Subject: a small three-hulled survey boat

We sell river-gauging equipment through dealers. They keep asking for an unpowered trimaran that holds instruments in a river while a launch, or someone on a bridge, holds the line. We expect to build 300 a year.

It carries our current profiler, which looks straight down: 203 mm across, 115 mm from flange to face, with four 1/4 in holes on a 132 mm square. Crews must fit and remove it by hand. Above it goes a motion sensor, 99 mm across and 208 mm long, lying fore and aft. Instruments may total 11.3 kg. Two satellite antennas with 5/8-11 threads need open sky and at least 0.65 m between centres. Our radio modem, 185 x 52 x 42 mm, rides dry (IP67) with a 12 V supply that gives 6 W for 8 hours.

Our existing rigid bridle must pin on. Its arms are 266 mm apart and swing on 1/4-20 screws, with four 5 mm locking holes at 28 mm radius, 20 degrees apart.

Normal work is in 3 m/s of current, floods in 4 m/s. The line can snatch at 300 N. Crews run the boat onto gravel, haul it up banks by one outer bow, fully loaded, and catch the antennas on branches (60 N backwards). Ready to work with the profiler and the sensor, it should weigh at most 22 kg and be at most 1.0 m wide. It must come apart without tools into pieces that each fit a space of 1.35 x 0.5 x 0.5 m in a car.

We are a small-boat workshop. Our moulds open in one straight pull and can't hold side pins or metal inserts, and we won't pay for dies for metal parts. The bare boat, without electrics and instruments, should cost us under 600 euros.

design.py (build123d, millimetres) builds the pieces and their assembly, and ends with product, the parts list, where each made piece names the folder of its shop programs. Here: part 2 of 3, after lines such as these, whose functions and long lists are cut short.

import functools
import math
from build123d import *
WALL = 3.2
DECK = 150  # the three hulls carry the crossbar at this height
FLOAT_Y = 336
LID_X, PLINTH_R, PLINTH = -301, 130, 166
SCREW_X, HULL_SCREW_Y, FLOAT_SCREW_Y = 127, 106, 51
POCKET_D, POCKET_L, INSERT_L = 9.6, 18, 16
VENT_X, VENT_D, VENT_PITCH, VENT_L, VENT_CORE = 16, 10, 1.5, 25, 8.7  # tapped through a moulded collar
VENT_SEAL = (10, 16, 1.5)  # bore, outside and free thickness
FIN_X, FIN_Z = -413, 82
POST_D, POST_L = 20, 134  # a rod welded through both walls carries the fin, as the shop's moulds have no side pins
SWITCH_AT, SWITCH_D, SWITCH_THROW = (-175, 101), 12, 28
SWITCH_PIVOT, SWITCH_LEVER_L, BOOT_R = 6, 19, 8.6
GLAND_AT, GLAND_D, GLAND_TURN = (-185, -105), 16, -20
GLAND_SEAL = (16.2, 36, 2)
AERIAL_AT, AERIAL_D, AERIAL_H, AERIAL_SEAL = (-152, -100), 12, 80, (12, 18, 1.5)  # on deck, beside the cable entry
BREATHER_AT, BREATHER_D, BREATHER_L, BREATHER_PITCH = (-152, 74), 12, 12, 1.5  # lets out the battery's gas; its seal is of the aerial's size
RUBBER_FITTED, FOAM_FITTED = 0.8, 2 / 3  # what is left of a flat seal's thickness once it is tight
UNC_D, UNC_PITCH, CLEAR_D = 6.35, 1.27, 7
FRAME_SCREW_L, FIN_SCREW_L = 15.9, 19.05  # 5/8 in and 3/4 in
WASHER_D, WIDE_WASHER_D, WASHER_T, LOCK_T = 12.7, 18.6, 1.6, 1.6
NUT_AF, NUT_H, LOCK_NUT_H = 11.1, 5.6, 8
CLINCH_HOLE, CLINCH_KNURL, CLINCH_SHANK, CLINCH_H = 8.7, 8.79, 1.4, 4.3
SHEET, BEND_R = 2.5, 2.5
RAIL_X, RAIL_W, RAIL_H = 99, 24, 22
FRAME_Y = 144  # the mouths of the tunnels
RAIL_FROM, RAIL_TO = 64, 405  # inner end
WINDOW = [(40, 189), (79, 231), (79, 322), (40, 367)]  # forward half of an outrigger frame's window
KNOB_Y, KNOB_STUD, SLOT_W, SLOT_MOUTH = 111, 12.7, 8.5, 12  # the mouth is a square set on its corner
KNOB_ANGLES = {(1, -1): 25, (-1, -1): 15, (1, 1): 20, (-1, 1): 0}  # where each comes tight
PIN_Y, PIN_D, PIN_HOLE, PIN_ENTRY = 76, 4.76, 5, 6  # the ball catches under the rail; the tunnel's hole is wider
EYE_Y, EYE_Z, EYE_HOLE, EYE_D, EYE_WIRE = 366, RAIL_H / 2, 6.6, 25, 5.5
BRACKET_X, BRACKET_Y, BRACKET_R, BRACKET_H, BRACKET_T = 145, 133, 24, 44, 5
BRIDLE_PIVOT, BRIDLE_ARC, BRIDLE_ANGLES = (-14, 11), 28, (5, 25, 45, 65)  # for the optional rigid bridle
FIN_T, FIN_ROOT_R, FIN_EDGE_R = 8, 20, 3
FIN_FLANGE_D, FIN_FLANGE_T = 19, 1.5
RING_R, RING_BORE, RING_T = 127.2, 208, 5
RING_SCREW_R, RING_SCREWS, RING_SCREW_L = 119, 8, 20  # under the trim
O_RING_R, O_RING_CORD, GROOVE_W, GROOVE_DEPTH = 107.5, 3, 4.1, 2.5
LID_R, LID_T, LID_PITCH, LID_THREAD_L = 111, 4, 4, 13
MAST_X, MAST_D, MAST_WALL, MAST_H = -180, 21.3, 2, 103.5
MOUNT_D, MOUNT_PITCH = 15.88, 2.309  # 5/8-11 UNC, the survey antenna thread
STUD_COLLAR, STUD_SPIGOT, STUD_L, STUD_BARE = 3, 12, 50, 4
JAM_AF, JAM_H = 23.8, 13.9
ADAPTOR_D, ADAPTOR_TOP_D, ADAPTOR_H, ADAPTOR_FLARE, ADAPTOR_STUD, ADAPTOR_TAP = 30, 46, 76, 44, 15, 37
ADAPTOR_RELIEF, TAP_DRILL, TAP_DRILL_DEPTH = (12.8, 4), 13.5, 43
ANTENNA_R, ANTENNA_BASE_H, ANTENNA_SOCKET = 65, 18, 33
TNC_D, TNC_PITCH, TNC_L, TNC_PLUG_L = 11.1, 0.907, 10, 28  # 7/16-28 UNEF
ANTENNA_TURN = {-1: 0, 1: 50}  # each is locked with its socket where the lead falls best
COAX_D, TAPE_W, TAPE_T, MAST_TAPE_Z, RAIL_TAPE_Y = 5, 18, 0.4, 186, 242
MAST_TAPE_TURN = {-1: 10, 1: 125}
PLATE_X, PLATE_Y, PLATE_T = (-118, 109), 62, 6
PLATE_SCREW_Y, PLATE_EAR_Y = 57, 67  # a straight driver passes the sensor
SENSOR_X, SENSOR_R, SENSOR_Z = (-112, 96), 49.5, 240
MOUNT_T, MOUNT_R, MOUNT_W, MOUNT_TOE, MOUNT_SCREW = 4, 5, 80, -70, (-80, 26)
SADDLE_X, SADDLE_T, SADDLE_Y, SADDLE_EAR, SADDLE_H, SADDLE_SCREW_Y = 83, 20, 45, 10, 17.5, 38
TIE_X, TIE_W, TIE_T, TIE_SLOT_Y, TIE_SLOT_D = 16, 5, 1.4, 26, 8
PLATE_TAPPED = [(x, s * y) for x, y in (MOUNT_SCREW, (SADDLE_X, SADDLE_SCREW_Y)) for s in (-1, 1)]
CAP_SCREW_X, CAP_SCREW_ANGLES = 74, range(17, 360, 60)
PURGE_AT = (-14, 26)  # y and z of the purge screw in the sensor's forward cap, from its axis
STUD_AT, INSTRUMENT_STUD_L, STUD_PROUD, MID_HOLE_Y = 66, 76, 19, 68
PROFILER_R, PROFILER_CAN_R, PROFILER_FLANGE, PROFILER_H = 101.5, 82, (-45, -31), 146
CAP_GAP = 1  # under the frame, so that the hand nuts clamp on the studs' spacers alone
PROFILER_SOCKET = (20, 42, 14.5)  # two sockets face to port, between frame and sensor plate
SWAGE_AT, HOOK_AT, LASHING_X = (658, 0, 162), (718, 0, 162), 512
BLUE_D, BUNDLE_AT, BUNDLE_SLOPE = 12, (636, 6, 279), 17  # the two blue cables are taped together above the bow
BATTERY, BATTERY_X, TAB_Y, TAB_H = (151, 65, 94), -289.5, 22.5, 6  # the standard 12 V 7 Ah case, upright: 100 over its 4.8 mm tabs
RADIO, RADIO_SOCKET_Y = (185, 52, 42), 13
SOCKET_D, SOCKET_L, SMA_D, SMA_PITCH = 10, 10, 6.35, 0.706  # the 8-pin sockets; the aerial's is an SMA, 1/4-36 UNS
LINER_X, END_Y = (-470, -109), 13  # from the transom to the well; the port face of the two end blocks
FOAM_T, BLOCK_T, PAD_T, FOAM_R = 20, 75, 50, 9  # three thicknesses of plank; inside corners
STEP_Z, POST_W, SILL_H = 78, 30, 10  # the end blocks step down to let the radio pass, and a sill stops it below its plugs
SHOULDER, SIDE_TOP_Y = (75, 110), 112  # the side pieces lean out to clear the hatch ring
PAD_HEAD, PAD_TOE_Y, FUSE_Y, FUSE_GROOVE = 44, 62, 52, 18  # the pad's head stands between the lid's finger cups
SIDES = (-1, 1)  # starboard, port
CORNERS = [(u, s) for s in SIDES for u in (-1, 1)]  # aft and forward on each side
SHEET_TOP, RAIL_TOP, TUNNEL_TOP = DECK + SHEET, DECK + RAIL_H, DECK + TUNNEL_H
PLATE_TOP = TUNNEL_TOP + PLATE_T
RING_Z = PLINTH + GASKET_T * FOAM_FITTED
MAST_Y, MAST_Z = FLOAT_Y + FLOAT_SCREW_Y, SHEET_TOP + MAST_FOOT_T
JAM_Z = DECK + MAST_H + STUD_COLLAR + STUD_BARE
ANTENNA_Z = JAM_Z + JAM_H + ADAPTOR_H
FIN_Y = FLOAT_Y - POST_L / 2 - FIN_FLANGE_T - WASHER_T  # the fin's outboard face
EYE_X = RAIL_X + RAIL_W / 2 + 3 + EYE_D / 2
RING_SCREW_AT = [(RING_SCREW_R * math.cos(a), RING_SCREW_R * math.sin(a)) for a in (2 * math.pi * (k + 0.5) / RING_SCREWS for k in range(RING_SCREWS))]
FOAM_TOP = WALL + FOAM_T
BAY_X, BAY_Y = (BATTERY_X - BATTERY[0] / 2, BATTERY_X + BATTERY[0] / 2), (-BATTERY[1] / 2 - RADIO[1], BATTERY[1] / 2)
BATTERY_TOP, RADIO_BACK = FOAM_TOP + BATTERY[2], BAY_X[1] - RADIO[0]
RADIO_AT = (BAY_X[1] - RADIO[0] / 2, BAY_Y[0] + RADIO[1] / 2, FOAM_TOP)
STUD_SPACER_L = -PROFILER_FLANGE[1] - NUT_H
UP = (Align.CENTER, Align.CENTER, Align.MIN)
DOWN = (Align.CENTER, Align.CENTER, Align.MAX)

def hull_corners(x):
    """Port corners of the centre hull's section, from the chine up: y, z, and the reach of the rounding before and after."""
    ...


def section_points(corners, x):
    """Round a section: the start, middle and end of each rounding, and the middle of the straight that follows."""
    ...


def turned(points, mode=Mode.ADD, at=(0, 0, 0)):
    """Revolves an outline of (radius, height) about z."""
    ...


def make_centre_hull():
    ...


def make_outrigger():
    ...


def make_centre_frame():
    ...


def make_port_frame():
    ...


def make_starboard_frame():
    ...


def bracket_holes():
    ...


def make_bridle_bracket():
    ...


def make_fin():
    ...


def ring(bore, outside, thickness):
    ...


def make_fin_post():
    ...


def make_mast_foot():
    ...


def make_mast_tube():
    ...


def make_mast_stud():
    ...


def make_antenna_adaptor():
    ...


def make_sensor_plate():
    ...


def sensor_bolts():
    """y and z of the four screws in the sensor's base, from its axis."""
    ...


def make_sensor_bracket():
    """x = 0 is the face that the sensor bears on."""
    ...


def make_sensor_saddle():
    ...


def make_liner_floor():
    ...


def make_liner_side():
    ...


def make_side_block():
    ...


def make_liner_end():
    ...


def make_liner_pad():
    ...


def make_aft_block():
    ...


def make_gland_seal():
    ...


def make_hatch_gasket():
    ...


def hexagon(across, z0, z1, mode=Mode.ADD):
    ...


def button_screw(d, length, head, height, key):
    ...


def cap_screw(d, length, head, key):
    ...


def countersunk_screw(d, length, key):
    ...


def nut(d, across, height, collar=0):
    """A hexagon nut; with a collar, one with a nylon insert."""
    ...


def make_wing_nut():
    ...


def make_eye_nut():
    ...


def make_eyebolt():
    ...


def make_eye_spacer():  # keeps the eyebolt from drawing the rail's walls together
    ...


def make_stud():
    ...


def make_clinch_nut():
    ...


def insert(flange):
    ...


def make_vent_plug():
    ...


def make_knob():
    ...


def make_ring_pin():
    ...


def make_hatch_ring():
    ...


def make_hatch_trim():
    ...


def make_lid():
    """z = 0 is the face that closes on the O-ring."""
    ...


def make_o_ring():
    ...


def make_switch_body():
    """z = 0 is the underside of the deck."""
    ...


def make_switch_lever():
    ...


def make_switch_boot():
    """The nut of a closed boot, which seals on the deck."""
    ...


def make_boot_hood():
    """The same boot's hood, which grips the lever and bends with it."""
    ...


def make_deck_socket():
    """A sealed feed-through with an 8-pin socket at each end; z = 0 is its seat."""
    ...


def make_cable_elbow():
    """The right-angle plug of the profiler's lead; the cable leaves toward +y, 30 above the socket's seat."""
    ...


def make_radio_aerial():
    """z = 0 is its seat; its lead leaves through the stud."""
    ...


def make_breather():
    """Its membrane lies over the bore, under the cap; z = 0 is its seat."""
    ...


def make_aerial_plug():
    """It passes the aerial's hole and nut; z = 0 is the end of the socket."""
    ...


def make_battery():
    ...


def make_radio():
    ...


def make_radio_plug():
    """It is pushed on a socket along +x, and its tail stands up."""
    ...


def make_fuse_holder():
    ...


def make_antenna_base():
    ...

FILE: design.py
def make_antenna_plug():
    """z = 0 is the end of the socket."""
    with BuildPart() as plug:
        turned([(0, 0), (TNC_D / 2, 0), (TNC_D / 2, 7), (7.2, 7), (7.2, -6), (4.5, -8), (3.5, 7 - TNC_PLUG_L), (0, 7 - TNC_PLUG_L)])
    return plug.part


def make_radome():
    with BuildPart() as dome:
        with BuildSketch(Plane.XZ) as side:
            Polygon((0, 0), (ANTENNA_R, 0), (ANTENNA_R, 14), (ANTENNA_R - 5, 16), (43, 48), (0, 51), align=None)
            fillet(side.vertices().sort_by_distance((43, 48, 0))[0], 7)
            fillet(side.vertices().sort_by_distance((ANTENNA_R, 14, 0))[0], 2.5)
        revolve(axis=Axis.Z)
    return dome.part


def cap_screw_places():
    return [Rot(a, 0, 0) * Pos(CAP_SCREW_X - SENSOR_X[0], 0, SENSOR_R - 0.3) for a in CAP_SCREW_ANGLES]


def make_motion_sensor():
    """Along x from its base, with the seams of its two end caps."""
    length, r = SENSOR_X[1] - SENSOR_X[0], SENSOR_R
    seam = lambda x: [(x - 0.6, r), (x, r - 0.8), (x + 0.6, r)]
    with BuildPart() as sensor:
        with BuildSketch():
            Polygon((0, 0), (length, 0), (length, r - 2), (length - 2, r), *seam(length - 12)[::-1], *seam(length - 32)[::-1], *seam(14)[::-1], (0, r), align=None)
        revolve(axis=Axis.X)
        with Locations([Location((0, y, z), (0, 90, 0)) for y, z in sensor_bolts()]):
            Cylinder(5 / 2, 11, align=UP, mode=Mode.SUBTRACT)
        with Locations(cap_screw_places()):
            Cylinder(3 / 2, 8, align=DOWN, mode=Mode.SUBTRACT)
            Cone(1.5, 3.36, 1.86, align=DOWN, mode=Mode.SUBTRACT)
            Cylinder(3.36, 1, align=UP, mode=Mode.SUBTRACT)
        with Locations(Location((length, *PURGE_AT), (0, 90, 0))):
            Cylinder(5 / 2, 12, align=DOWN, mode=Mode.SUBTRACT)
    return sensor.part


def make_sensor_socket():
    with BuildPart() as socket:
        hexagon(22, 0, 7)
        turned([(0, 7), (9.5, 7), (9.5, 16), (7, 16), (7, 30), (0, 30)])
    return socket.part


def make_sensor_plug():
    with BuildPart() as plug:
        turned([(7, 0), (11.5, 0), (12.5, 1.5), (12.5, 42), (9, 50), (7, 94), (0, 94), (0, 14), (7, 14)])
    return plug.part


def make_cable_tie():
    """It goes round the sensor and under the plate, in the plane x = 0."""
    rise = SENSOR_Z - TUNNEL_TOP
    with BuildSketch() as loop:
        with Locations((0, rise)):
            Circle(SENSOR_R)
        Rectangle(2 * (TIE_SLOT_Y - TIE_SLOT_D / 2 + 1), PLATE_T, align=(Align.CENTER, Align.MIN))
        reach = math.hypot(TIE_SLOT_Y - TIE_SLOT_D / 2 + 1, rise - PLATE_T)
        turn = math.atan2(TIE_SLOT_Y - TIE_SLOT_D / 2 + 1, rise - PLATE_T) + math.acos(SENSOR_R / reach)
        half = [(TIE_SLOT_Y - TIE_SLOT_D / 2 + 1, PLATE_T), (SENSOR_R * math.sin(turn), rise - SENSOR_R * math.cos(turn))]
        Polygon(*half, *[(-y, z) for y, z in half[::-1]], align=None)
    band = offset(loop.sketch, TIE_T) - loop.sketch
    with BuildPart() as tie:
        extrude(Plane.YZ * band, amount=TIE_W / 2, both=True)
        with Locations(Location((0, 0, rise), (108, 0, 0))), Locations((0, 0, SENSOR_R + 0.5)):  # head and tail
            Box(8, 8, 6, align=UP)
            with Locations(Location((0, 0, 4), (35, 0, 0))):
                Box(TIE_W, TIE_T, 22, align=UP)
    return tie.part


def make_profiler_can():
    """z = 0 is the underside of the frame; two right-angle sockets stand up through its window."""
    x, y, z = PROFILER_SOCKET
    with BuildPart() as can:
        turned([(0, -CAP_GAP), (PROFILER_CAN_R - 2, -CAP_GAP), (PROFILER_CAN_R, -CAP_GAP - 2), (PROFILER_CAN_R, PROFILER_FLANGE[1]), (0, PROFILER_FLANGE[1])])
        with Locations([(u * x, y - 8, -CAP_GAP) for u in (-1, 1)]):
            Box(16, 16, CAP_GAP + z + 8, align=UP)
        with Locations([Location((u * x, y, z), (-90, 0, 0)) for u in (-1, 1)]):
            Cylinder(SOCKET_D / 2, SOCKET_L, align=UP)
    return can.part


def make_profiler_head():
    """Four beams at 25 degrees round a vertical depth transducer."""
    low, tilt = 1.5 - PROFILER_H, 25
    rim = low + (92 - 20) * math.tan(math.radians(tilt))
    with BuildPart() as head:
        turned([(0, PROFILER_FLANGE[1]), (PROFILER_R, PROFILER_FLANGE[1]), (PROFILER_R, PROFILER_FLANGE[0]), (PROFILER_CAN_R, PROFILER_FLANGE[0]),
                (PROFILER_CAN_R, rim + 30), (92, rim + 20), (92, rim), (20, low), (0, low)])
        with Locations((0, 0, low)):
            Cylinder(15, 1.5, align=DOWN)
        with PolarLocations(56, 4), Locations(Location((0, 0, (low + rim) / 2), (0, -tilt, 0))):
            Cylinder(30, 8)
        with Locations((0, 0, PROFILER_FLANGE[0])), GridLocations(2 * STUD_AT, 2 * STUD_AT, 2, 2):
            Cylinder(CLEAR_D / 2, PROFILER_FLANGE[1] - PROFILER_FLANGE[0], align=UP, mode=Mode.SUBTRACT)
    return head.part


def make_profiler_plug():
    """A straight wet-mate plug, long enough to be gripped outside the sensor plate."""
    with BuildPart() as plug:
        turned([(0, SOCKET_L), (SOCKET_D / 2, SOCKET_L), (SOCKET_D / 2, 0), (8, 0), (8, 42), (6.5, 52), (0, 52)])
    return plug.part


# ================================================================ bought: rigging
def make_carabiner():
    """Pear-shaped, with its small end about the origin."""
    small, large, length, wire = 8, 17, 74, 7
    lean = math.asin((large - small) / length)
    with BuildPart() as hook:
        for x, r, turn in ((0, small, math.pi / 2 + lean), (length, large, -math.pi / 2 - lean)):
            with BuildSketch(Plane((x, 0, 0), x_dir=(math.cos(turn), math.sin(turn), 0), z_dir=(math.sin(turn), -math.cos(turn), 0))):
                with Locations((r, 0)):
                    Circle(wire / 2)
            revolve(axis=Axis((x, 0, 0), (0, 0, 1)), revolution_arc=180 + math.degrees(2 * lean) * (1 if x else -1))
        for s in SIDES:
            leg = Plane((-small * math.sin(lean), s * small * math.cos(lean), 0), z_dir=(math.cos(lean), s * math.sin(lean), 0))
            with Locations(leg):
                Cylinder(wire / 2, length * math.cos(lean), align=UP)
        with Locations(leg), Locations((0, 0, 40)):  # screw gate
            Cylinder(6, 18)
    return hook.part


def band(inside):
    """Tape wound round an outline."""
    outside = offset(inside, TAPE_T)
    with BuildPart() as tape:
        extrude(outside - inside, amount=TAPE_W)
    return tape.part


def make_mast_tape():
    mast, lead = MAST_D / 2 + 0.02, COAX_D / 2
    lean = math.acos((mast - lead) / (mast + lead))
    half = [(mast * math.cos(lean), mast * math.sin(lean)), (mast + lead + lead * math.cos(lean), lead * math.sin(lean))]
    with BuildSketch() as inside:
        with BuildLine():
            Line(*half)
            ThreePointArc(half[1], (mast + 2 * lead, 0), (half[1][0], -half[1][1]))
            Line(*[(x, -y) for x, y in half[::-1]])
            ThreePointArc((half[0][0], -half[0][1]), (-mast, 0), half[0])
        make_face()
    return band(inside.sketch)


def make_rail_tape():
    """Round the aft rail, the strip of web beside it and the lead on top."""
    a, toe = RAIL_W / 2, RAIL_X - WINDOW[1][0]
    with BuildSketch() as inside:
        Polygon((-a, 0), (toe, 0), (toe, SHEET), (a, RAIL_H), (2, RAIL_H + COAX_D), (-2, RAIL_H + COAX_D), (-a, RAIL_H - 1), align=None)
    return band(inside.sketch)


def sleeve(bore, outside, length):
    with BuildPart() as part:
        turned([(bore / 2, -length / 2), (outside / 2 - 1, -length / 2), (outside / 2, 1.5 - length / 2), (outside / 2, length / 2 - 1.5), (outside / 2 - 1, length / 2), (bore / 2, length / 2)])
    return part.part


def along(at, way):
    """Puts a piece's z along a way."""
    return Plane(at, z_dir=way).location


if __name__ == "__main__":
    FLIP = Rot(180, 0, 0)
    hull_screws = [(u * SCREW_X, s * HULL_SCREW_Y) for u, s in CORNERS]
    float_screws = [(u * SCREW_X, s * (FLOAT_Y + v * FLOAT_SCREW_Y)) for s in SIDES for u in (-1, 1) for v in (-1, 1)]
    seats = [(x, y, MAST_Z if x < 0 and abs(y) == MAST_Y else SHEET_TOP) for x, y in hull_screws + float_screws]
    plate_screws = [(u * RAIL_X, s * PLATE_SCREW_Y) for u, s in CORNERS]
    studs = [(u * STUD_AT, s * STUD_AT) for u, s in CORNERS]
    pivot = lambda s, off: along((FIN_X, s * (FIN_Y - off), FIN_Z), (0, -s, 0))
    hatch = Pos(LID_X, 0, RING_Z)
    sensor = Pos(SENSOR_X[0], 0, SENSOR_Z)
    toggle = Pos(*SWITCH_AT, DECK - WALL + SWITCH_PIVOT) * Rot(0, -SWITCH_THROW / 2, 0)
    elbow = Pos(*GLAND_AT, DECK + GLAND_SEAL[2] * RUBBER_FITTED) * Rot(0, 0, GLAND_TURN)
    aerial = Pos(*AERIAL_AT, DECK + AERIAL_SEAL[2] * RUBBER_FITTED)
    radio_z = FOAM_TOP + RADIO[2] / 2
    aerial_plug = along((RADIO_BACK - SOCKET_L, RADIO_AT[1] - RADIO_SOCKET_Y, radio_z), (-1, 0, 0))
    radio_plugs = [Pos(RADIO_BACK, RADIO_AT[1] + RADIO_SOCKET_Y, radio_z), Pos(elbow.position) * Pos(0, 0, -15) * Rot(0, 0, -20) * Rot(0, -90, 0)]  # at the radio and under the deck
    FUSE_AT = (LID_X, FUSE_Y, SHOULDER[1] - FUSE_GROOVE + 8)
    NUT_Z = SHEET_TOP + LOCK_T
    eye_sleeves = [((EYE_X + 25, s * (EYE_Y - 23), 171), (0.72, -0.68 * s, 0.1)) for s in SIDES]

    outrigger, fin, deck_insert, fin_insert = make_outrigger(), make_fin(), insert(0), insert(FIN_FLANGE_T)
    frame_screw, fin_screw = (button_screw(UNC_D, length, 11.1, 3.35, 3.97) for length in (FRAME_SCREW_L, FIN_SCREW_L))
    washer, lock_washer = ring(6.8, WASHER_D, WASHER_T), ring(6.6, 12.4, LOCK_T)
    hex_nut, lock_nut = nut(UNC_D, NUT_AF, NUT_H), nut(UNC_D, NUT_AF, NUT_H, LOCK_NUT_H - NUT_H)
    clinch_nut, knob, pin, eyebolt, plug, bracket = make_clinch_nut(), make_knob(), make_ring_pin(), make_eyebolt(), make_vent_plug(), make_bridle_bracket()
    foot, tube, mast_stud, jam_nut, adaptor = make_mast_foot(), make_mast_tube(), make_mast_stud(), nut(MOUNT_D, JAM_AF, JAM_H), make_antenna_adaptor()
    antenna_base, radome, fin_post, stud, wing_nut = make_antenna_base(), make_radome(), make_fin_post(), make_stud(), make_wing_nut()
    short_screw, saddle_screw, base_screw = button_screw(5, 10, 9.5, 2.75, 3), cap_screw(5, 16, 8.5, 4), cap_screw(5, 12, 8.5, 4)
    ring_screw, ring_nut, ring_washer, cap_bolt = countersunk_screw(4, RING_SCREW_L, 2.5), nut(4, 7, 3.2, 1.8), ring(4.3, 9, 0.8), countersunk_screw(3, 6, 2)
    fin_washer, stud_spacer, eye_spacer, radio_plug = ring(7.9, WIDE_WASHER_D, WASHER_T), ring(EYE_HOLE, WASHER_D, STUD_SPACER_L), make_eye_spacer(), make_radio_plug()
    vent_seal, antenna_plug = ring(*VENT_SEAL), make_antenna_plug()
    profiler_plug, eye_sleeve, mast_tape, rail_tape = make_profiler_plug(), sleeve(4.5, 9, 20), make_mast_tape(), make_rail_tape()

    assembly = Compound(children=[
        Location() * make_centre_hull(),  # Centre hull-1
        *[Pos(0, s * FLOAT_Y, 0) * outrigger for s in SIDES],  # Outrigger
        *[Pos(x, y, DECK) * deck_insert for x, y, _ in seats],  # Deck insert
        *[along((FIN_X, s * FLOAT_Y, FIN_Z), (0, 1, 0)) * fin_post for s in SIDES],  # Fin post
        *[along((FIN_X, s * FLOAT_Y + v * POST_L / 2, FIN_Z), (0, v, 0)) * fin_insert for s in SIDES for v in (-s, s)],  # Fin insert
        *[Pos(VENT_X, s * FLOAT_Y, DECK) * vent_seal for s in SIDES],  # Vent seal
        *[Pos(VENT_X, s * FLOAT_Y, DECK + VENT_SEAL[2] * RUBBER_FITTED) * plug for s in SIDES],  # Vent plug
        Pos(0, 0, DECK) * make_centre_frame(),  # Centre frame-1
        Pos(0, 0, DECK) * make_starboard_frame(),  # Starboard frame-1
        Pos(0, 0, DECK) * make_port_frame(),  # Port frame-1
        *[Pos(BRACKET_X, s * BRACKET_Y + BRACKET_T / 2, SHEET_TOP) * Rot(90, 0, 0) * bracket for s in SIDES],  # Bridle bracket
        *[Pos(at) * washer for at in seats],  # Washer
        *[Pos(x, y, z + WASHER_T) * frame_screw for x, y, z in seats],  # Frame screw
        *[Pos(u * RAIL_X, s * KNOB_Y, RAIL_TOP - SHEET) * clinch_nut for u, s in CORNERS],  # Clinch nut
        *[Pos(x, y, RAIL_TOP) * clinch_nut for x, y in plate_screws],  # Clinch nut
        *[Pos(u * RAIL_X, s * KNOB_Y, TUNNEL_TOP) * Rot(0, 0, KNOB_ANGLES[u, s]) * knob for u, s in CORNERS],  # T-knob
        *[Pos(-RAIL_X, s * PIN_Y, TUNNEL_TOP) * pin for s in SIDES],  # Ring pin
        *[Pos(RAIL_X + RAIL_W / 2, s * EYE_Y, DECK + EYE_Z) * Rot(0, 90, 0) * eyebolt for s in SIDES],  # Eyebolt
        *[Pos(RAIL_X - RAIL_W / 2 + SHEET, s * EYE_Y, DECK + EYE_Z) * Rot(0, 90, 0) * eye_spacer for s in SIDES],  # Eye spacer
        *[Pos(RAIL_X - RAIL_W / 2, s * EYE_Y, DECK + EYE_Z) * Rot(0, -90, 0) * Rot(0, 0, 30) * lock_nut for s in SIDES],  # Lock nut
        *[Pos(FIN_X, s * (FIN_Y - FIN_T / 2) + FIN_T / 2, FIN_Z) * Rot(90, 0, 0) * fin for s in SIDES],  # Fin
        *[pivot(s, off) * fin_washer for s in SIDES for off in (-WASHER_T, FIN_T)],  # Fin washer
        *[pivot(s, FIN_T + WASHER_T) * lock_washer for s in SIDES],  # Lock washer
        *[pivot(s, FIN_T + WASHER_T + LOCK_T) * fin_screw for s in SIDES],  # Fin screw
        *[Pos(MAST_X, s * MAST_Y, SHEET_TOP) * foot for s in SIDES],  # Mast foot
        *[Pos(MAST_X, s * MAST_Y, DECK) * tube for s in SIDES],  # Mast tube
        *[Pos(MAST_X, s * MAST_Y, DECK + MAST_H) * mast_stud for s in SIDES],  # Mast stud
        *[Pos(MAST_X, s * MAST_Y, JAM_Z) * jam_nut for s in SIDES],  # Jam nut
        *[Pos(MAST_X, s * MAST_Y, JAM_Z + JAM_H) * adaptor for s in SIDES],  # Antenna adaptor
        *[Pos(MAST_X, s * MAST_Y, ANTENNA_Z) * Rot(0, 0, ANTENNA_TURN[s]) * antenna_base for s in SIDES],  # Antenna base
        *[Pos(MAST_X, s * MAST_Y, ANTENNA_Z + ANTENNA_BASE_H) * radome for s in SIDES],  # Radome
        *[Pos(MAST_X, s * MAST_Y, ANTENNA_Z) * Rot(0, 0, ANTENNA_TURN[s]) * Pos(ANTENNA_SOCKET, 0, -TNC_L) * antenna_plug for s in SIDES],  # Antenna plug
        Pos(LID_X, 0, PLINTH) * make_hatch_gasket(),  # Hatch gasket-1
        hatch * make_hatch_ring(),  # Hatch ring-1
        hatch * make_hatch_trim(),  # Hatch trim-1
        hatch * Pos(0, 0, RING_T - GROOVE_DEPTH + O_RING_CORD / 2) * make_o_ring(),  # Hatch O-ring-1
        hatch * Pos(0, 0, RING_T) * make_lid(),  # Lid-1
        *[hatch * Pos(x, y, RING_T) * ring_screw for x, y in RING_SCREW_AT],  # Ring screw
        *[Pos(LID_X + x, y, PLINTH - WALL) * FLIP * ring_washer for x, y in RING_SCREW_AT],  # Ring washer
        *[Pos(LID_X + x, y, PLINTH - WALL - 0.8) * FLIP * ring_nut for x, y in RING_SCREW_AT],  # Ring nut
        Pos(*SWITCH_AT, DECK - WALL) * make_switch_body(),  # Switch body-1
        toggle * make_switch_lever(),  # Switch lever-1
        Pos(*SWITCH_AT, DECK) * make_switch_boot(),  # Switch boot-1
        toggle * make_boot_hood(),  # Boot hood-1
        Pos(*GLAND_AT, DECK) * make_gland_seal(),  # Gland seal-1
        elbow * make_deck_socket(),  # Deck socket-1
        elbow * make_cable_elbow(),  # Cable elbow-1
        Pos(*GLAND_AT, DECK - WALL) * FLIP * nut(GLAND_D, 22, 5),  # Gland nut-1
        Pos(*AERIAL_AT, DECK) * ring(*AERIAL_SEAL),  # Aerial seal-1
        aerial * make_radio_aerial(),  # Radio aerial-1
        Pos(*AERIAL_AT, DECK - WALL) * FLIP * nut(AERIAL_D, 18, 6),  # Aerial nut-1
        Pos(*BREATHER_AT, DECK) * ring(*AERIAL_SEAL),  # Breather seal-1
        Pos(*BREATHER_AT, DECK + AERIAL_SEAL[2] * RUBBER_FITTED) * make_breather(),  # Breather-1
        Pos(*BREATHER_AT, DECK - WALL) * FLIP * nut(BREATHER_D, 17, 5),  # Breather nut-1
        Pos(BATTERY_X, sum(BAY_Y) / 2, WALL) * make_liner_floor(),  # Liner floor-1
        Pos(LID_X + BLOCK_T / 2, 0, 0) * Rot(0, 0, 180) * Plane.YZ.location * make_liner_side(),  # Liner side-1
        Pos(LID_X - BLOCK_T / 2, 0, 0) * Plane.YZ.location * make_side_block(),  # Side block-1
        Pos(0, END_Y, 0) * Plane.XZ.location * make_liner_end(),  # Liner end-1
        Pos(0, END_Y, 0) * Plane.XZ.location * make_aft_block(),  # Aft block-1
        Pos(LID_X - PAD_T / 2, 0, 0) * Plane.YZ.location * make_liner_pad(),  # Liner pad-1
        Pos(BATTERY_X, 0, FOAM_TOP) * make_battery(),  # Battery-1
        Pos(RADIO_AT) * make_radio(),  # Radio-1
        aerial_plug * make_aerial_plug(),  # Aerial plug-1
        *[place * radio_plug for place in radio_plugs],  # Radio plug
        along(FUSE_AT, (1, 0, 0)) * make_fuse_holder(),  # Fuse holder-1
        Pos(0, 0, DECK) * make_profiler_can(),  # Profiler can-1
        Pos(0, 0, DECK) * make_profiler_head(),  # Profiler head-1
        *[along((u * PROFILER_SOCKET[0], PROFILER_SOCKET[1], DECK + PROFILER_SOCKET[2]), (0, 1, 0)) * profiler_plug for u in (-1, 1)],  # Profiler plug
        *[Pos(x, y, DECK + STUD_PROUD) * stud for x, y in studs],  # Instrument stud
        *[Pos(x, y, DECK + PROFILER_FLANGE[1]) * hex_nut for x, y in studs],  # Hex nut
        *[Pos(x, y, DECK + PROFILER_FLANGE[0]) * FLIP * lock_washer for x, y in studs],  # Lock washer
        *[Pos(x, y, DECK + PROFILER_FLANGE[0] - LOCK_T) * FLIP * hex_nut for x, y in studs],  # Hex nut
        *[Pos(x, y, DECK - STUD_SPACER_L) * stud_spacer for x, y in studs],  # Stud spacer
        *[Pos(x, y, SHEET_TOP) * lock_washer for x, y in studs],  # Lock washer
        *[Pos(x, y, NUT_Z) * Rot(0, 0, 70) * wing_nut for x, y in studs[:3]],  # Wing nut
        Pos(*studs[3], NUT_Z) * make_eye_nut(),  # Eye nut-1
        Pos(0, 0, TUNNEL_TOP) * make_sensor_plate(),  # Sensor plate-1
        *[Pos(x, y, PLATE_TOP) * frame_screw for x, y in plate_screws],  # Frame screw
        Pos(SENSOR_X[0], 0, PLATE_TOP) * make_sensor_bracket(),  # Sensor bracket-1
        *[Pos(MOUNT_SCREW[0], s * MOUNT_SCREW[1], PLATE_TOP + MOUNT_T) * short_screw for s in SIDES],  # Bracket screw
        Pos(SADDLE_X, 0, PLATE_TOP) * make_sensor_saddle(),  # Sensor saddle-1
        *[Pos(SADDLE_X, s * SADDLE_SCREW_Y, PLATE_TOP + SADDLE_EAR) * saddle_screw for s in SIDES],  # Saddle screw
        sensor * make_motion_sensor(),  # Motion sensor-1
        *[sensor * place * cap_bolt for place in cap_screw_places()],  # End cap screw
        *[sensor * along((-MOUNT_T, y, z), (-1, 0, 0)) * base_screw for y, z in sensor_bolts()],  # Base screw
        along((SENSOR_X[1], PURGE_AT[0], SENSOR_Z + PURGE_AT[1]), (1, 0, 0)) * short_screw,  # Purge screw-1
        along((SENSOR_X[1], 0, SENSOR_Z), (1, 0, 0)) * make_sensor_socket(),  # Sensor socket-1
        along((SENSOR_X[1] + 16, 0, SENSOR_Z), (1, 0, 0)) * make_sensor_plug(),  # Sensor plug-1
        Pos(TIE_X, 0, TUNNEL_TOP) * make_cable_tie(),  # Cable tie-1
        *[Pos(MAST_X, s * MAST_Y, MAST_TAPE_Z) * Rot(0, 0, MAST_TAPE_TURN[s]) * mast_tape for s in SIDES],  # Mast tape
        *[Pos(-RAIL_X, s * RAIL_TAPE_Y + TAPE_W / 2, DECK) * Rot(90, 0, 0) * rail_tape for s in SIDES],  # Rail tape
        *[along(*place) * eye_sleeve for place in eye_sleeves],  # Eye sleeve
        along(SWAGE_AT, (1, 0, 0)) * sleeve(9, 14, 32),  # Bridle sleeve-1
        Pos(HOOK_AT) * Rot(180, 0, 0) * make_carabiner(),  # Carabiner-1
    ])

    # ------------------------------------------------------------ what each piece is
    ORANGE, BLACK, STEEL, WHITE = "#e8502a plastic", "black plastic", "stainless steel", "white plastic"

    def made(folder, material, finish, *threads):
        return {"folder": folder, "material": material, "finish": finish, **({"threads": list(threads)} if threads else {})}

    def bought(name, material, finish, *threads, **more):
        return {"bought": name, "material": material, "finish": finish, **({"threads": list(threads)} if threads else {}), **more}

    def thread(male, start, end, d=UNC_D, pitch=UNC_PITCH, at=(0, 0)):
        return {"male": male, "d": d, "pitch": pitch, "from": [*at, start], "to": [*at, end]}

    def stainless(name, *threads, **more):
        return bought(name, "stainless steel 316", STEEL, *threads, **more)

    def standard(name):
        return {"bought": name, "material": "stainless steel 316", "finish": STEEL}

    MOUNT = dict(d=MOUNT_D, pitch=MOUNT_PITCH)
    DECK_PLATE, ANTENNA, SWITCH = "8 in screw-in deck plate", "GNSS antenna 130 mm, 5 V 0.2 W, 5/8-11 mount", "toggle switch 12 V 15 A"
    BOOT = "closed toggle sealing boot with nut M12x0.75"
    PROFILER, SENSOR = "acoustic Doppler current profiler 203 mm, 12 V 4 W", "subsea motion sensor 99 mm, 24 V 7 W"
    pieces = {
        "Centre hull": made("centre_hull", "HDPE", ORANGE),  # all three hulls are of a UV-stabilised rotational grade of polyethylene
        "Outrigger": made("outrigger", "HDPE", ORANGE, thread(False, DECK, DECK - POCKET_L - WALL, VENT_D, VENT_PITCH, (VENT_X, 0))),
        "Centre frame": made("centre_frame", "aluminium 5052-H32", "aluminium"),
        "Starboard frame": made("starboard_frame", "aluminium 5052-H32", "aluminium"),
        "Port frame": made("port_frame", "aluminium 5052-H32", "aluminium"),
        "Bridle bracket": made("bridle_bracket", "aluminium 5052-H32", "aluminium", thread(False, 0, BRACKET_T, at=BRIDLE_PIVOT)),
        "Fin": made("fin", "acetal (POM)", BLACK),  # black, UV-stabilised
        "Fin post": made("fin_post", "HDPE", ORANGE),
        "Mast foot": made("mast_foot", "stainless steel 316", STEEL),
        "Mast tube": made("mast_tube", "stainless steel 316", STEEL),
        "Mast stud": made("mast_stud", "stainless steel 316", STEEL, thread(True, STUD_COLLAR + STUD_L, STUD_COLLAR + STUD_BARE, **MOUNT)),
        "Antenna adaptor": made("antenna_adaptor", "acetal (POM)", BLACK, thread(False, 0, ADAPTOR_TAP, **MOUNT), thread(True, ADAPTOR_H + ADAPTOR_STUD, ADAPTOR_H + ADAPTOR_RELIEF[1], **MOUNT)),
        "Sensor plate": made("sensor_plate", "aluminium 5052-H32", "dark grey anodised aluminium", *(thread(False, 0, PLATE_T, 5, 0.8, at) for at in PLATE_TAPPED)),
        "Sensor bracket": made("sensor_bracket", "aluminium 5052-H32", "black anodised aluminium"),
        "Sensor saddle": made("sensor_saddle", "acetal (POM)", BLACK),
        "Hatch gasket": made("hatch_gasket", "foam", "black rubber"),  # closed-cell EPDM sponge
        "Gland seal": made("gland_seal", "silicone", WHITE),
        "Liner floor": made("liner_floor", "foam", "#6fb2e6 plastic"),
        "Liner side": made("liner_side", "foam", WHITE),
        "Liner end": made("liner_end", "foam", WHITE),
        "Liner pad": made("liner_pad", "foam", "#6fb2e6 plastic"),
        "Side block": made("side_block", "foam", "#6fb2e6 plastic"),
        "Aft block": made("aft_block", "foam", "#6fb2e6 plastic"),
        "Deck insert": stainless("knurled heat-set insert 1/4-20, 10 x 16", thread(False, 0, -INSERT_L)),
        "Fin insert": bought("flanged, knurled heat-set insert 1/4-20, 10 x 16, black", "stainless steel 316", "blackened steel", thread(False, FIN_FLANGE_T, -INSERT_L)),
        "Vent plug": bought("black nylon hexagon screw M10x25", "PA6", BLACK, thread(True, 0, -VENT_L, VENT_D, VENT_PITCH)),
        "Vent seal": bought("flat sealing washer 10 x 16 x 1.5", "rubber EPDM", "black rubber"),
        "Washer": stainless("flat washer 1/4 in"),
        "Fin washer": stainless("wide flat washer 1/4 in USS"),
        "Lock washer": stainless("spring lock washer 1/4 in"),
        "Frame screw": stainless("button head screw 1/4-20 x 5/8 in with locking patch", thread(True, 0, -FRAME_SCREW_L)),
        "Fin screw": stainless("button head screw 1/4-20 x 3/4 in with locking patch", thread(True, 0, -FIN_SCREW_L)),
        "Clinch nut": stainless("self-clinching nut 1/4-20 with knurled collar", thread(False, CLINCH_SHANK, -CLINCH_H)),
        "T-knob": bought("T-handle knob with stainless stud 1/4-20 x 1/2 in", "PA6-GF30", BLACK, thread(True, 0, -KNOB_STUD), grams=30),
        "Ring pin": stainless("ring detent pin 3/16 in"),
        "Eyebolt": stainless("shoulder eyebolt 1/4-20 x 1 3/4 in", thread(True, -10, -44.5)),
        "Eye spacer": stainless("round spacer 1/4 in x 3/4 in"),  # faced to the inside of its rail at fitting
        "Lock nut": stainless("nylon-insert lock nut 1/4-20", thread(False, 0, LOCK_NUT_H)),
        "Jam nut": stainless("hexagon nut 5/8-11", thread(False, 0, JAM_H, **MOUNT)),
        "Antenna base": bought(ANTENNA, "aluminium A380", "black paint", thread(False, 0, ADAPTOR_STUD + 2, **MOUNT),
                               thread(True, -TNC_L, 0, TNC_D, TNC_PITCH, (ANTENNA_SOCKET, 0)), grams=270),
        "Antenna plug": bought("TNC cable plug with boot", "brass C360", "black rubber", thread(False, 0, 7, TNC_D, TNC_PITCH), grams=14),
        "Radome": bought(ANTENNA, "ASA", WHITE, grams=110),
        "Hatch ring": bought(DECK_PLATE, "PP", WHITE, thread(False, RING_T, -10, RING_BORE, LID_PITCH)),
        "Hatch trim": bought("snap-on trim ring of the deck plate", "PP", WHITE),
        "Lid": bought(DECK_PLATE, "PP", WHITE, thread(True, -1, 1 - LID_THREAD_L, RING_BORE, LID_PITCH)),
        "Hatch O-ring": {"bought": "ORING 212x3", "material": "silicone", "finish": "black rubber"},  # 40 Shore A, greased: 260 N seat it, and the lid closes with about 6 N m
        "Ring screw": stainless("self-sealing countersunk screw M4x20, O-ring under the head", thread(True, -2.5, -RING_SCREW_L, 4, 0.7)),
        "Ring washer": standard("ISO7089 M4"),
        "Ring nut": standard("ISO10511 M4"),
        "Switch body": bought(SWITCH, "PA6", BLACK, thread(True, 0, 11, SWITCH_D, 0.75), grams=22),
        "Switch lever": bought(SWITCH, "PA6", BLACK, grams=3),
        "Switch boot": bought(BOOT, "silicone", "black rubber", thread(False, 0, 8, SWITCH_D, 0.75)),  # it is moulded round a brass nut
        "Boot hood": bought(BOOT, "silicone", "black rubber"),
        "Deck socket": bought("sealed 8-pin bulkhead feed-through M16x1.5", "PA6", BLACK, thread(True, 0, -15, GLAND_D, 1.5)),
        "Cable elbow": bought("keyed, moulded right-angle 8-pin plug, watertight", "PVC", BLACK, grams=30),
        "Gland nut": bought("gland lock nut M16x1.5", "PA6", BLACK, thread(False, 0, 5, GLAND_D, 1.5)),
        "Battery": bought("sealed lead battery 12 V 7 Ah", "ABS", "#26282a plastic", grams=2300),
        "Radio": bought("radio modem 900 MHz, 12 V 2 W", "aluminium 6063-T6", "aluminium",
                        {"male": True, "d": SMA_D, "pitch": SMA_PITCH, "from": [-RADIO[0] / 2 - SOCKET_L, -RADIO_SOCKET_Y, RADIO[2] / 2], "to": [-RADIO[0] / 2, -RADIO_SOCKET_Y, RADIO[2] / 2]}, grams=420),
        "Radio aerial": bought("through-hole stub aerial 900 MHz, M12x1 stud, with its lead", "ASA", BLACK, thread(True, 0, -14, AERIAL_D, 1), grams=30),
        "Aerial seal": bought("flat sealing washer 12 x 18 x 1.5", "rubber EPDM", "black rubber"),
        "Aerial nut": stainless("thin nut M12x1", thread(False, 0, 6, AERIAL_D, 1)),
        "Breather": bought("waterproof membrane breather M12x1.5, IP67", "PA6", BLACK, thread(True, 0, -BREATHER_L, BREATHER_D, BREATHER_PITCH), grams=5),
        "Breather seal": bought("flat sealing washer 12 x 18 x 1.5", "rubber EPDM", "black rubber"),
        "Breather nut": bought("lock nut M12x1.5", "PA6", BLACK, thread(False, 0, 5, BREATHER_D, BREATHER_PITCH)),
        "Aerial plug": bought("SMA cable plug", "brass C360", "brass", thread(False, -5, 0, SMA_D, SMA_PITCH)),
        "Radio plug": bought("keyed right-angle 8-pin plug", "PVC", "#e6c619 plastic", grams=15),

        "Fuse holder": bought("in-line fuse holder with 4 A slow 3AG fuse", "PVC", "#e6b819 plastic", grams=15),
        "Profiler can": bought(PROFILER, "acetal (POM)", "#8c1a26 plastic", grams=900),
        "Profiler head": bought(PROFILER, "acetal (POM)", BLACK, grams=2400),
        "Profiler plug": bought("keyed straight wet-mate cable plug", "PVC", "black rubber", grams=25),
        "Instrument stud": stainless("threaded stud 1/4-20 x 3 in", thread(True, 0, -INSTRUMENT_STUD_L)),
        "Hex nut": stainless("hexagon nut 1/4-20", thread(False, 0, NUT_H)),
        "Stud spacer": stainless("round spacer 1/4 in x 1/2 in x 1 in"),
        "Wing nut": stainless("wing nut 1/4-20", thread(False, 0, 7)),
        "Eye nut": stainless("eye nut 1/4-20", thread(False, 0, 7)),
        "Bracket screw": standard("ISO7380 M5x10"),  # the three kinds of M5 screw go in with medium threadlocker
        "Saddle screw": standard("ISO4762 M5x16"),
        "Base screw": standard("ISO4762 M5x12"),
        "Purge screw": standard("ISO7380 M5x10"),  # it comes with the sensor, sealed in its thread
        "End cap screw": standard("ISO10642 M3x6"),
        "Motion sensor": bought(SENSOR, "aluminium 6061-T6", "#232426 paint",
                                *({"male": False, "d": 5, "pitch": 0.8, "from": [0, y, z], "to": [11, y, z]} for y, z in sensor_bolts()),
                                *({"male": False, "d": 3, "pitch": 0.5, "from": list(p.position), "to": list((p * Pos(0, 0, -8)).position)} for p in cap_screw_places()),
                                {"male": False, "d": 5, "pitch": 0.8, "from": [SENSOR_X[1] - SENSOR_X[0], *PURGE_AT], "to": [SENSOR_X[1] - SENSOR_X[0] - 12, *PURGE_AT]}, grams=2250),
        "Sensor socket": stainless(SENSOR, grams=50),
        "Sensor plug": bought("moulded wet-mate cable plug", "PVC", "black rubber", grams=60),
        "Cable tie": bought("cable tie 5 x 400", "PA6", WHITE, flexible=True),
        "Mast tape": bought("PVC tape 18 mm", "PVC", "#c0283c plastic", flexible=True),
        "Rail tape": bought("PVC tape 18 mm wide", "PVC", "#c0283c plastic", flexible=True),
        "Eye sleeve": stainless("swage sleeve for 3 mm wire rope"),
        "Bridle sleeve": stainless("double swage sleeve for 3 mm wire rope"),
        "Carabiner": stainless("screw-gate carabiner 7 x 105"),
    }

    # ------------------------------------------------------------ bodies and joints
    def copies(name, *numbers):
        return [f"{name}-{n}" for n in numbers]

    NAME = {-1: "starboard", 1: "port"}
    END = {-1: "aft", 1: "forward"}
    bodies, joints, stops = {"boat": ["Centre hull-1"], "lid": ["Lid-1"], "toggle": ["Switch lever-1", "Boot hood-1"]}, [], []
    joins = [["Centre frame-1", b, "weld"] for b in copies("Bridle bracket", 1, 2)]  # TIG fillets
    joins += [[n, "Centre frame-1", "press"] for n in copies("Clinch nut", 5, 6, 7, 8)]
    joins += [[c, "Centre hull-1", "press"] for c in copies("Deck insert", 1, 2, 3, 4)]
    joins += [["Hatch trim-1", "Hatch ring-1", "snap"], ["Cable tie-1", "Motion sensor-1", "tie"], ["Sensor plug-1", "Sensor socket-1", "press"],
              ["Radio plug-1", "Radio-1", "press"], ["Radio plug-2", "Deck socket-1", "press"], ["Cable elbow-1", "Deck socket-1", "press"],
              *([p, "Profiler can-1", "press"] for p in copies("Profiler plug", 1, 2))]
    joins += [["Boot hood-1", "Switch lever-1", "press"]]  # stretched over it
    joins += [[f"{block}-1", "Centre hull-1", "rests"] for block in ("Liner side", "Side block", "Liner end", "Aft block")]  # they stand on the bottom, unbonded, and the deck wedges them
    # With the lid off, these lie in the liner; the lid shuts them in
    joins += [["Liner floor-1", "Centre hull-1", "rests"], ["Battery-1", "Liner floor-1", "rests"], ["Radio-1", "Liner floor-1", "rests"],
              ["Fuse holder-1", "Side block-1", "rests"], ["Liner pad-1", "Battery-1", "rests"]]
    order_of_floats = []
    for n, s in enumerate(SIDES, 1):
        side, frame, hull = NAME[s], f"{NAME[s].capitalize()} frame-1", f"Outrigger-{n}"
        four, two, inboard = range(4 * n + 1, 4 * n + 5), (2 * n - 1, 2 * n), [0, -s, 0]
        one = lambda *names: [f"{name}-{n}" for name in names]
        bodies[f"{side} outrigger"] = [hull, frame, *copies("Deck insert", *four), *copies("Washer", *four), *copies("Frame screw", *four), *copies("Fin insert", *two), *copies("Fin washer", *two), *copies("Clinch nut", *two),
                                       *one("Vent seal", "Vent plug", "Eyebolt", "Eye spacer", "Lock nut", "Fin post", "Lock washer", "Mast foot", "Mast tube", "Mast stud", "Jam nut", "Antenna adaptor", "Antenna base", "Radome",
                                            "Antenna plug", "Eye sleeve", "Mast tape", "Rail tape")]
        bodies[f"{side} fin"], bodies[f"{side} fin screw"], bodies[f"{side} pin"] = one("Fin"), one("Fin screw"), one("Ring pin")
        joins += [[c, frame, "press"] for c in copies("Clinch nut", *two)]
        joins += [[c, hull, "press"] for c in copies("Deck insert", *four)] + [[c, f"Fin post-{n}", "press"] for c in copies("Fin insert", *two)]
        joins += [[f"Fin post-{n}", hull, "weld"]]  # hot-air fillets, watertight all round on both walls
        joins += [[*one("Mast tube", "Mast foot"), "weld"], [*one("Mast stud", "Mast tube"), "weld"]]  # TIG, all round
        joins += [[*one("Mast tape", "Mast tube"), "glue"], [f"Rail tape-{n}", frame, "glue"]]  # self-adhesive
        joints += [{"name": f"{side} pin", "type": "slide", "on": "boat", "moves": f"{side} pin", "at": [-RAIL_X, s * PIN_Y, TUNNEL_TOP], "axis": [0, 0, 1], "range": [0, 16], "comes_out": True},
                   {"name": f"{side} slide", "type": "slide", "on": "boat", "moves": f"{side} outrigger", "at": [0, s * KNOB_Y, RAIL_TOP], "axis": [0, s, 0], "range": [0, FRAME_Y - RAIL_FROM + 5],
                    "comes_out": True, "after": {f"{side} pin": 16, **{f"{side} {e} knob": 360 for e in END.values()}}, "holds_by": [f"T-knob-{two[1]}", "Centre frame-1"]},
                   {"name": f"{side} fin", "type": "hinge", "on": f"{side} outrigger", "moves": f"{side} fin", "at": [FIN_X, s * FIN_Y, FIN_Z], "axis": [0, 1, 0],
                    "lifted": True, "after": {f"{side} fin screw": 90}, "holds_by": [f"Fin washer-{two[0]}", f"Fin-{n}"]},
                   {"name": f"{side} fin screw", "type": "screw", "on": f"{side} outrigger", "moves": f"{side} fin screw", "at": [FIN_X, s * FIN_Y, FIN_Z], "axis": inboard,
                    "pitch": UNC_PITCH, "range": [0, 2160], "comes_out": True}]
        stops += [{"joint": f"{side} pin", "at": 0, "between": [f"Ring pin-{n}", "Centre frame-1"]}, {"joint": f"{side} slide", "at": 0, "between": [f"T-knob-{two[1]}", "Centre frame-1"]}]
        for u, k in zip((-1, 1), two):
            bodies[f"{side} {END[u]} knob"] = [f"T-knob-{k}"]
            joints += [{"name": f"{side} {END[u]} knob", "type": "screw", "on": f"{side} outrigger", "moves": f"{side} {END[u]} knob", "at": [u * RAIL_X, s * KNOB_Y, TUNNEL_TOP],
                        "axis": [0, 0, 1], "pitch": UNC_PITCH, "range": [0, 2700], "comes_out": True}]
        top = lambda names, travel=30: {"put": names, "from": [0, 0, 1], "travel": travel}
        order_of_floats += [
            {"group": f"{side} mast", "steps": [{"put": one("Mast foot")}, top(one("Mast tube")), top(one("Mast stud"))]},
            {"group": f"{side} frame", "steps": [{"put": [frame]}, {"put": copies("Clinch nut", *two) + one("Eye spacer"), "from": [0, 0, -1], "travel": 30},
                                                 {"put": one("Eyebolt"), "from": [1, 0, 0], "travel": 80}, {"put": one("Lock nut"), "from": [-1, 0, 0], "travel": 30}]},
            {"group": f"{side} outrigger", "steps": [
                {"put": [hull]}, {"put": one("Fin post"), "from": inboard, "travel": 150}, top(copies("Deck insert", *four)),
                {"put": [f"Fin insert-{two[0]}"], "from": inboard, "travel": 30}, {"put": [f"Fin insert-{two[1]}"], "from": [0, s, 0], "travel": 30},
                top(one("Vent seal")), top(one("Vent plug"), 40), top([f"@{side} frame"]), top([f"@{side} mast"]), top(copies("Washer", *four)), top(copies("Frame screw", *four)),
                top(one("Jam nut"), 50), top(one("Antenna adaptor"), 40), top(one("Antenna base", "Radome")), {"put": one("Antenna plug"), "from": [0, 0, -1], "travel": 15},
                *({"put": [c], "from": inboard, "travel": 30} for c in (f"Fin washer-{two[0]}", f"Fin-{n}", f"Fin washer-{two[1]}", *one("Lock washer", "Fin screw")))]},
            {"put": [f"@{side} outrigger"], "from": [0, s, 0], "travel": 120}, top(one("Ring pin")), top([f"T-knob-{two[0]}"]), top([f"T-knob-{two[1]}"]), top(one("Eye sleeve")),
            {"put": one("Mast tape", "Rail tape"), "in_place": "wound"}]
    joints += [{"name": "lid", "type": "screw", "on": "boat", "moves": "lid", "at": [LID_X, 0, RING_Z], "axis": [0, 0, 1], "pitch": LID_PITCH, "range": [0, 1260], "comes_out": True},
               {"name": "toggle", "type": "hinge", "on": "boat", "moves": "toggle", "at": list(toggle.position), "axis": [0, 1, 0], "range": [0, SWITCH_THROW],
                "holds_by": ["Switch lever-1", "Switch body-1"]}]  # 0 is off
    hand_nuts = [*copies("Wing nut", 1, 2, 3), "Eye nut-1"]
    for copy, (u, s), at in zip(hand_nuts, CORNERS, studs):  # they spin off with the sensor in place
        name = f"{NAME[s]} {END[u]} nut"
        bodies[name] = [copy]
        joints += [{"name": name, "type": "screw", "on": "boat", "moves": name, "at": [*at, NUT_Z], "axis": [0, 0, 1], "pitch": UNC_PITCH, "range": [0, 4320], "comes_out": True}]

    # ------------------------------------------------------------ order of assembly
    below = lambda names, travel=30: {"put": names, "from": [0, 0, -1], "travel": travel}

    def through_hatch(names, at, first):
        """From its place by a first move, across to the middle of the hatch, and up out of it."""
        return {"put": names, "path": [first, [LID_X - at[0] - first[0], -at[1] - first[1], 0], [0, 0, 200]]}

    four, eight = (1, 2, 3, 4), range(1, RING_SCREWS + 1)
    order = [
        {"group": "centre frame", "steps": [{"put": ["Centre frame-1"]}, top(copies("Bridle bracket", 1, 2)), below(copies("Clinch nut", 5, 6, 7, 8))]},
        {"put": ["Centre hull-1"]}, top(copies("Deck insert", *four)),
        {"put": ["Switch body-1", "Switch lever-1"], "path": [[0, 0, -12], [4, 0, -16], [0, 0, -17], [LID_X - SWITCH_AT[0], -SWITCH_AT[1], 0], [0, 0, 200]]}, top(["Switch boot-1", "Boot hood-1"]),
        top(["Hatch gasket-1"]), top(["Hatch ring-1"]), top(copies("Ring screw", *eight)),
        *(through_hatch([f"{n}-{k}"], (LID_X + x, y), [0, 0, -25]) for k, (x, y) in zip(eight, RING_SCREW_AT) for n in ("Ring washer", "Ring nut")),
        top(["Hatch trim-1"]), top(["Hatch O-ring-1"]),
        top(["Aerial seal-1"]), top(["Radio aerial-1"]), through_hatch(["Aerial nut-1"], AERIAL_AT, [0, 0, -30]),
        top(["Breather seal-1"]), top(["Breather-1"]), through_hatch(["Breather nut-1"], BREATHER_AT, [0, 0, -30]),
        top(["Gland seal-1"]), top(["Deck socket-1"], 40), through_hatch(["Gland nut-1"], GLAND_AT, [0, 0, -30]), through_hatch(["Radio plug-2"], GLAND_AT, [0, 0, -15]),
        # each block goes straight down the hatch and is slid along the bottom to its place
        *(through_hatch([c], ((a + b) / 2, END_Y - BLOCK_T / 2), [LID_X - (a + b) / 2, 0, 0]) for c, a, b in (("Aft block-1", LINER_X[0], BAY_X[0]), ("Liner end-1", BAY_X[1], LINER_X[1]))),
        *({"put": [c], "path": [[0, y, 0], [0, 0, 200]]} for c, y in (("Liner side-1", -BAY_Y[0]), ("Side block-1", BAY_Y[0]))),
        through_hatch(["Liner floor-1"], (BATTERY_X, sum(BAY_Y) / 2), [0, 0, SHOULDER[1]]),
        through_hatch(["Radio-1"], (RADIO_AT[0] - SOCKET_L / 2, RADIO_AT[1]), [0, 0, STEP_Z + FOAM_R - FOAM_TOP]),
        *({"put": [c], "path": [[-11, 0, 0], [0, 0, 60], [LID_X - RADIO_BACK + 30, -RADIO_AT[1], 0], [0, 0, 200]]} for c in ("Aerial plug-1", "Radio plug-1")),
        *(top([c], 200) for c in ("Battery-1", "Fuse holder-1", "Liner pad-1")), top(["Lid-1"]),
        top(["@centre frame"]), top(copies("Washer", *four)), top(copies("Frame screw", *four)), top(["Cable elbow-1"]),
        {"group": "sensor", "steps": [{"put": ["Motion sensor-1", "Sensor socket-1"]}, {"put": ["Purge screw-1"], "from": [1, 0, 0], "travel": 15},
                                      *({"put": [f"End cap screw-{k}"], "from": list(p.z_axis.direction), "travel": 15} for k, p in enumerate(cap_screw_places(), 1))]},
        {"group": "cradle", "steps": [{"put": ["Sensor plate-1"]}, top(["Sensor bracket-1"]), top(copies("Bracket screw", 1, 2)), top(["Sensor saddle-1"]), top(copies("Saddle screw", 1, 2), 40),
                                      top(["@sensor"], 120), {"put": copies("Base screw", *four), "from": [-1, 0, 0], "travel": 25}, {"put": ["Cable tie-1"], "in_place": "tied"}]},
        top(["@cradle"], 60), top(copies("Frame screw", 13, 14, 15, 16), 140), {"put": ["Sensor plug-1"], "from": [1, 0, 0], "travel": 30},
        # the profiler goes in and comes out by hand, with the sensor's cradle left in place
        {"group": "profiler", "steps": [{"put": ["Profiler can-1", "Profiler head-1"]}, top(copies("Instrument stud", *four), 90), top(copies("Hex nut", *four), 60),
                                        *({"put": [c], "path": [[0, 0, -14], [x / 2, y / 2, 0]]} for k, (x, y) in enumerate(studs) for c in (f"Lock washer-{k + 3}", f"Hex nut-{k + 5}")),
                                        top(copies("Stud spacer", *four), 60)]},
        below(["@profiler"], 180), top(copies("Lock washer", 7, 8, 9, 10), 140), top(hand_nuts, 140), {"put": copies("Profiler plug", 1, 2), "from": [0, 1, 0], "travel": 40},
        *order_of_floats, top(["Bridle sleeve-1"]), top(["Carabiner-1"])]

    # ------------------------------------------------------------ cables and rigging
    def cable(d, finish, *legs):
        """Legs are a body's name and the points on it; the cable runs smoothly through them all."""
        points = [(body, Vector(p)) for body, *spots in legs for p in spots]
        ways = [(p - points[max(k - 1, 0)][1]).normalized() if k else Vector() for k, (_, p) in enumerate(points)] + [Vector()]
        return {"d": d, "finish": finish, "through": [[body, list(p), list((ways[k] + ways[k + 1]).normalized())] for k, (body, p) in enumerate(points)]}

    # Supply rails:
    #   12 V from the battery (7 Ah), 4 A fuse in the plus lead, then the deck toggle, which cuts everything on this rail:
    #     radio modem 0.17 A through its 8-pin plug; profiler 0.33 A and its serial line through the harness from that plug,
    #     the deck socket and the black lead. The radio reaches its aerial on deck through a 3 mm coaxial lead.
    #   24 V, 0.3 A from the towing boat to the motion sensor, with its data, through the first blue cable.
    #   The second blue cable carries the profiler's data to the towing boat.
    #   5 V, 40 mA from the receiver in the towing boat to each GNSS antenna through its coaxial lead.
    # There are no motors, brakes or encoders, and so no stop circuit.
    RED, BLUE, CORD = "red plastic", "#2f66c8 plastic", "#e4e2dc plastic"
    tab_x, tab_z = BAY_X[1] - 23, BATTERY_TOP + TAB_H - 1
    minus, plus = ((tab_x, s * TAB_Y, tab_z) for s in SIDES)
    plug_x, plug_y, plug_z = RADIO_BACK - 18, RADIO_AT[1] + RADIO_SOCKET_Y, radio_z + 32
    switch_tabs = [(SWITCH_AT[0] + u * 9, SWITCH_AT[1], DECK - WALL - 25) for u in (-1, 1)]
    fuse = lambda x: (FUSE_AT[0] + x, *FUSE_AT[1:])
    well = lambda u, off: (u * PROFILER_SOCKET[0], PROFILER_SOCKET[1] + 52 + off, DECK + PROFILER_SOCKET[2])
    bundled = lambda s: [(Pos(BUNDLE_AT) * Rot(0, -BUNDLE_SLOPE, 0) * Pos(x, s * BLUE_D / 2, 0)).position for x in (0, TAPE_W)]
    cables = [
        cable(2.2, RED, ("boat", plus, (tab_x - 14, TAB_Y + 2, tab_z), (-254, 38, 122), (-246, 48, 112), fuse(46), fuse(32), fuse(18))),
        cable(2.2, RED, ("boat", fuse(-18), fuse(-32), fuse(-44), (-354, 58, 112), (-340, 70, 126), (-270, 74, 126), (-200, 98, 112), switch_tabs[0])),
        cable(2.2, RED, ("boat", switch_tabs[1], (-166, 88, 108), (-190, 20, 100), (-208, -44, 104), (-262, -62, 132), (-340, -62, 132), (plug_x + 12, plug_y + 2, plug_z + 34), (plug_x, plug_y + 3, plug_z))),
        cable(2.2, "black rubber", ("boat", minus, (tab_x - 14, -TAB_Y - 2, tab_z), (-264, -50, 136), (-300, -56, 138), (-345, -54, 134), (plug_x + 14, plug_y + 6, plug_z + 28), (plug_x + 3, plug_y + 2, plug_z))),
        cable(7.5, "black rubber", ("boat", (plug_x, plug_y, plug_z), (plug_x + 1, plug_y - 1, plug_z + 14), (plug_x + 32, -62, 118), (-340, -74, 120), (-272, -75, 120),
                                    *((radio_plugs[1] * Pos(-18, 0, z)).position for z in (46, 32)))),
        cable(3, "black rubber", ("boat", *((aerial_plug * Pos(0, 0, z)).position for z in (15, 20)), (-442, -74, 58), (-432, -78, 84), (-390, -80, 102), (-340, -80, 106), (-262, -80, 106), (-200, -80, 100),
                                  (-162, -94, 104), *((aerial * Pos(0, 0, z)).position for z in (-28, -14)))),
        cable(7.5, "black rubber", ("boat", *((elbow * Pos(0, y, 30)).position for y in (48, 60)), (-152, -10, 178), (-147, 45, 172), (-138, 72, 175), (-118, 84, 178), (-96, 85, 179),
                                    (-81, 89, 177), (-72, 100, 172), (-62, 120, 168), (-44, 128, 166), (-27, 121, 165), well(-1, 10), well(-1, 0))),  # inboard of the knob, which leaves with its outrigger
        cable(BLUE_D, BLUE, ("boat", (SENSOR_X[1] + 110, 0, SENSOR_Z), (235, 0, SENSOR_Z + 2), (314, 0, 253), (449, 0, 257), (561, 0, 263), *bundled(-1), (750, 0, 320), (860, 0, 360))),
        cable(BLUE_D, BLUE, ("boat", well(1, 0), well(1, 12), (10, 134, 169), (-18, 144, 179), (-46, 128, 184), (-68, 104, 184), (-99, 95, 183), (-140, 97, 185), (-178, 86, 188), (-192, 60, 199), (-175, 34, 218), (-139, 37, 225), (-105, 62, 223),
                         (-30, 60, 224), (80, 58, 230), (230, 16, 240), (330, 12, 251), (449, 12, 254), (561, 12, 259), *bundled(1), (750, 12, 306), (872, 12, 345))),
    ]
    coax_runs = {-1: [(-66, -146, 174), (-8, -100, 164), (0, -40, 162), (0, 40, 162), (0, 68, 168), (6, 82, 188), (42, 74, 206), (90, 60, 212), (215, 24, 226), (290, 20, 226), (360, 20, 202), (454, 20, 182),
                      (550, 20, 203), (637, 21, 262), (751, 20, 284), (900, 20, 307)],
                 1: [(-70, 168, 184), (-32, 114, 202), (20, 74, 213), (90, 62, 219), (215, 30, 230), (280, 26, 230), (359, 26, 222), (498, 26, 228), (623, 26, 260), (749, 26, 288), (900, 26, 314)]}
    coax_loops = {-1: [(-160, -MAST_Y + 16, 166), (-146, -345, 172), (-116, -296, 177)], 1: [(-195, MAST_Y + 7, 171), (-199, MAST_Y - 10, 164), (-186, 342, 154), (-136, 304, 160), (-108, 274, 175)]}
    for s in SIDES:
        float_ = f"{NAME[s]} outrigger"
        beside_mast = lambda reach, turn, z: Vector(MAST_X, s * MAST_Y, z) + Vector(reach, 0).rotate(Axis.Z, turn)
        drop = [beside_mast(ANTENNA_SOCKET, ANTENNA_TURN[s], ANTENNA_Z - TNC_PLUG_L - z) for z in (3, 16)] + [beside_mast(26, (ANTENNA_TURN[s] + MAST_TAPE_TURN[s]) / 2, 255)]
        taped = [beside_mast((MAST_D + COAX_D) / 2, MAST_TAPE_TURN[s], MAST_TAPE_Z + z) for z in (TAPE_W + 2, -1)]
        on_rail = [(-RAIL_X, s * (RAIL_TAPE_Y + y), RAIL_TOP + COAX_D / 2) for y in (TAPE_W / 2 + 2, -TAPE_W / 2 - 2)]
        sleeve_at, sleeve_way = (Vector(v) for v in eye_sleeves[s > 0])
        cables += [
            cable(COAX_D, "black rubber", (float_, *drop, *taped, *coax_loops[s], *on_rail), ("boat", *coax_runs[s])),
            cable(4, CORD, (float_, sleeve_at - sleeve_way * 10, sleeve_at + sleeve_way * 12), ("boat", (220, s * 278, 176 - 4 * s), (325, s * 200, 177 - 8 * s), (460, s * 105, 174 - 5 * s), (590, s * 24, 166),
                                                                                     (SWAGE_AT[0] - 16, s * 2.1, SWAGE_AT[2]), (SWAGE_AT[0] + 16, s * 2.1, SWAGE_AT[2]))),
            cable(3, STEEL, (float_, sleeve_at - sleeve_way * 10, (EYE_X + 10, s * (EYE_Y - 9), 169), (EYE_X + 1, s * (EYE_Y - 1), 162), (EYE_X + 8, s * (EYE_Y - 8), 155.5), (EYE_X + 16, s * (EYE_Y - 15), 161), sleeve_at - sleeve_way * 9)),
            cable(1.2, STEEL, (f"{NAME[s]} pin", (-RAIL_X - 9, s * PIN_Y, 189)), ("boat", (-122, s * 76, 199), (-132, s * 68, 191), (-120, s * 58, 184), (-RAIL_X - 6, s * PLATE_SCREW_Y, PLATE_TOP + 0.7))),
            cable(3, CORD, ("boat", (BRACKET_X + bracket_holes()[0][0], s * (BRACKET_Y + 3), SHEET_TOP + bracket_holes()[0][1]), (178, s * 139, 166), (340, s * 118, 154), (LASHING_X, s * 88, 138)))]
    girth = section_points(hull_corners, LASHING_X)
    lashing = [p + (Vector(0, p.Y, p.Z - 100)).normalized() * 2.2 for k, p in enumerate(girth) if k % 2]
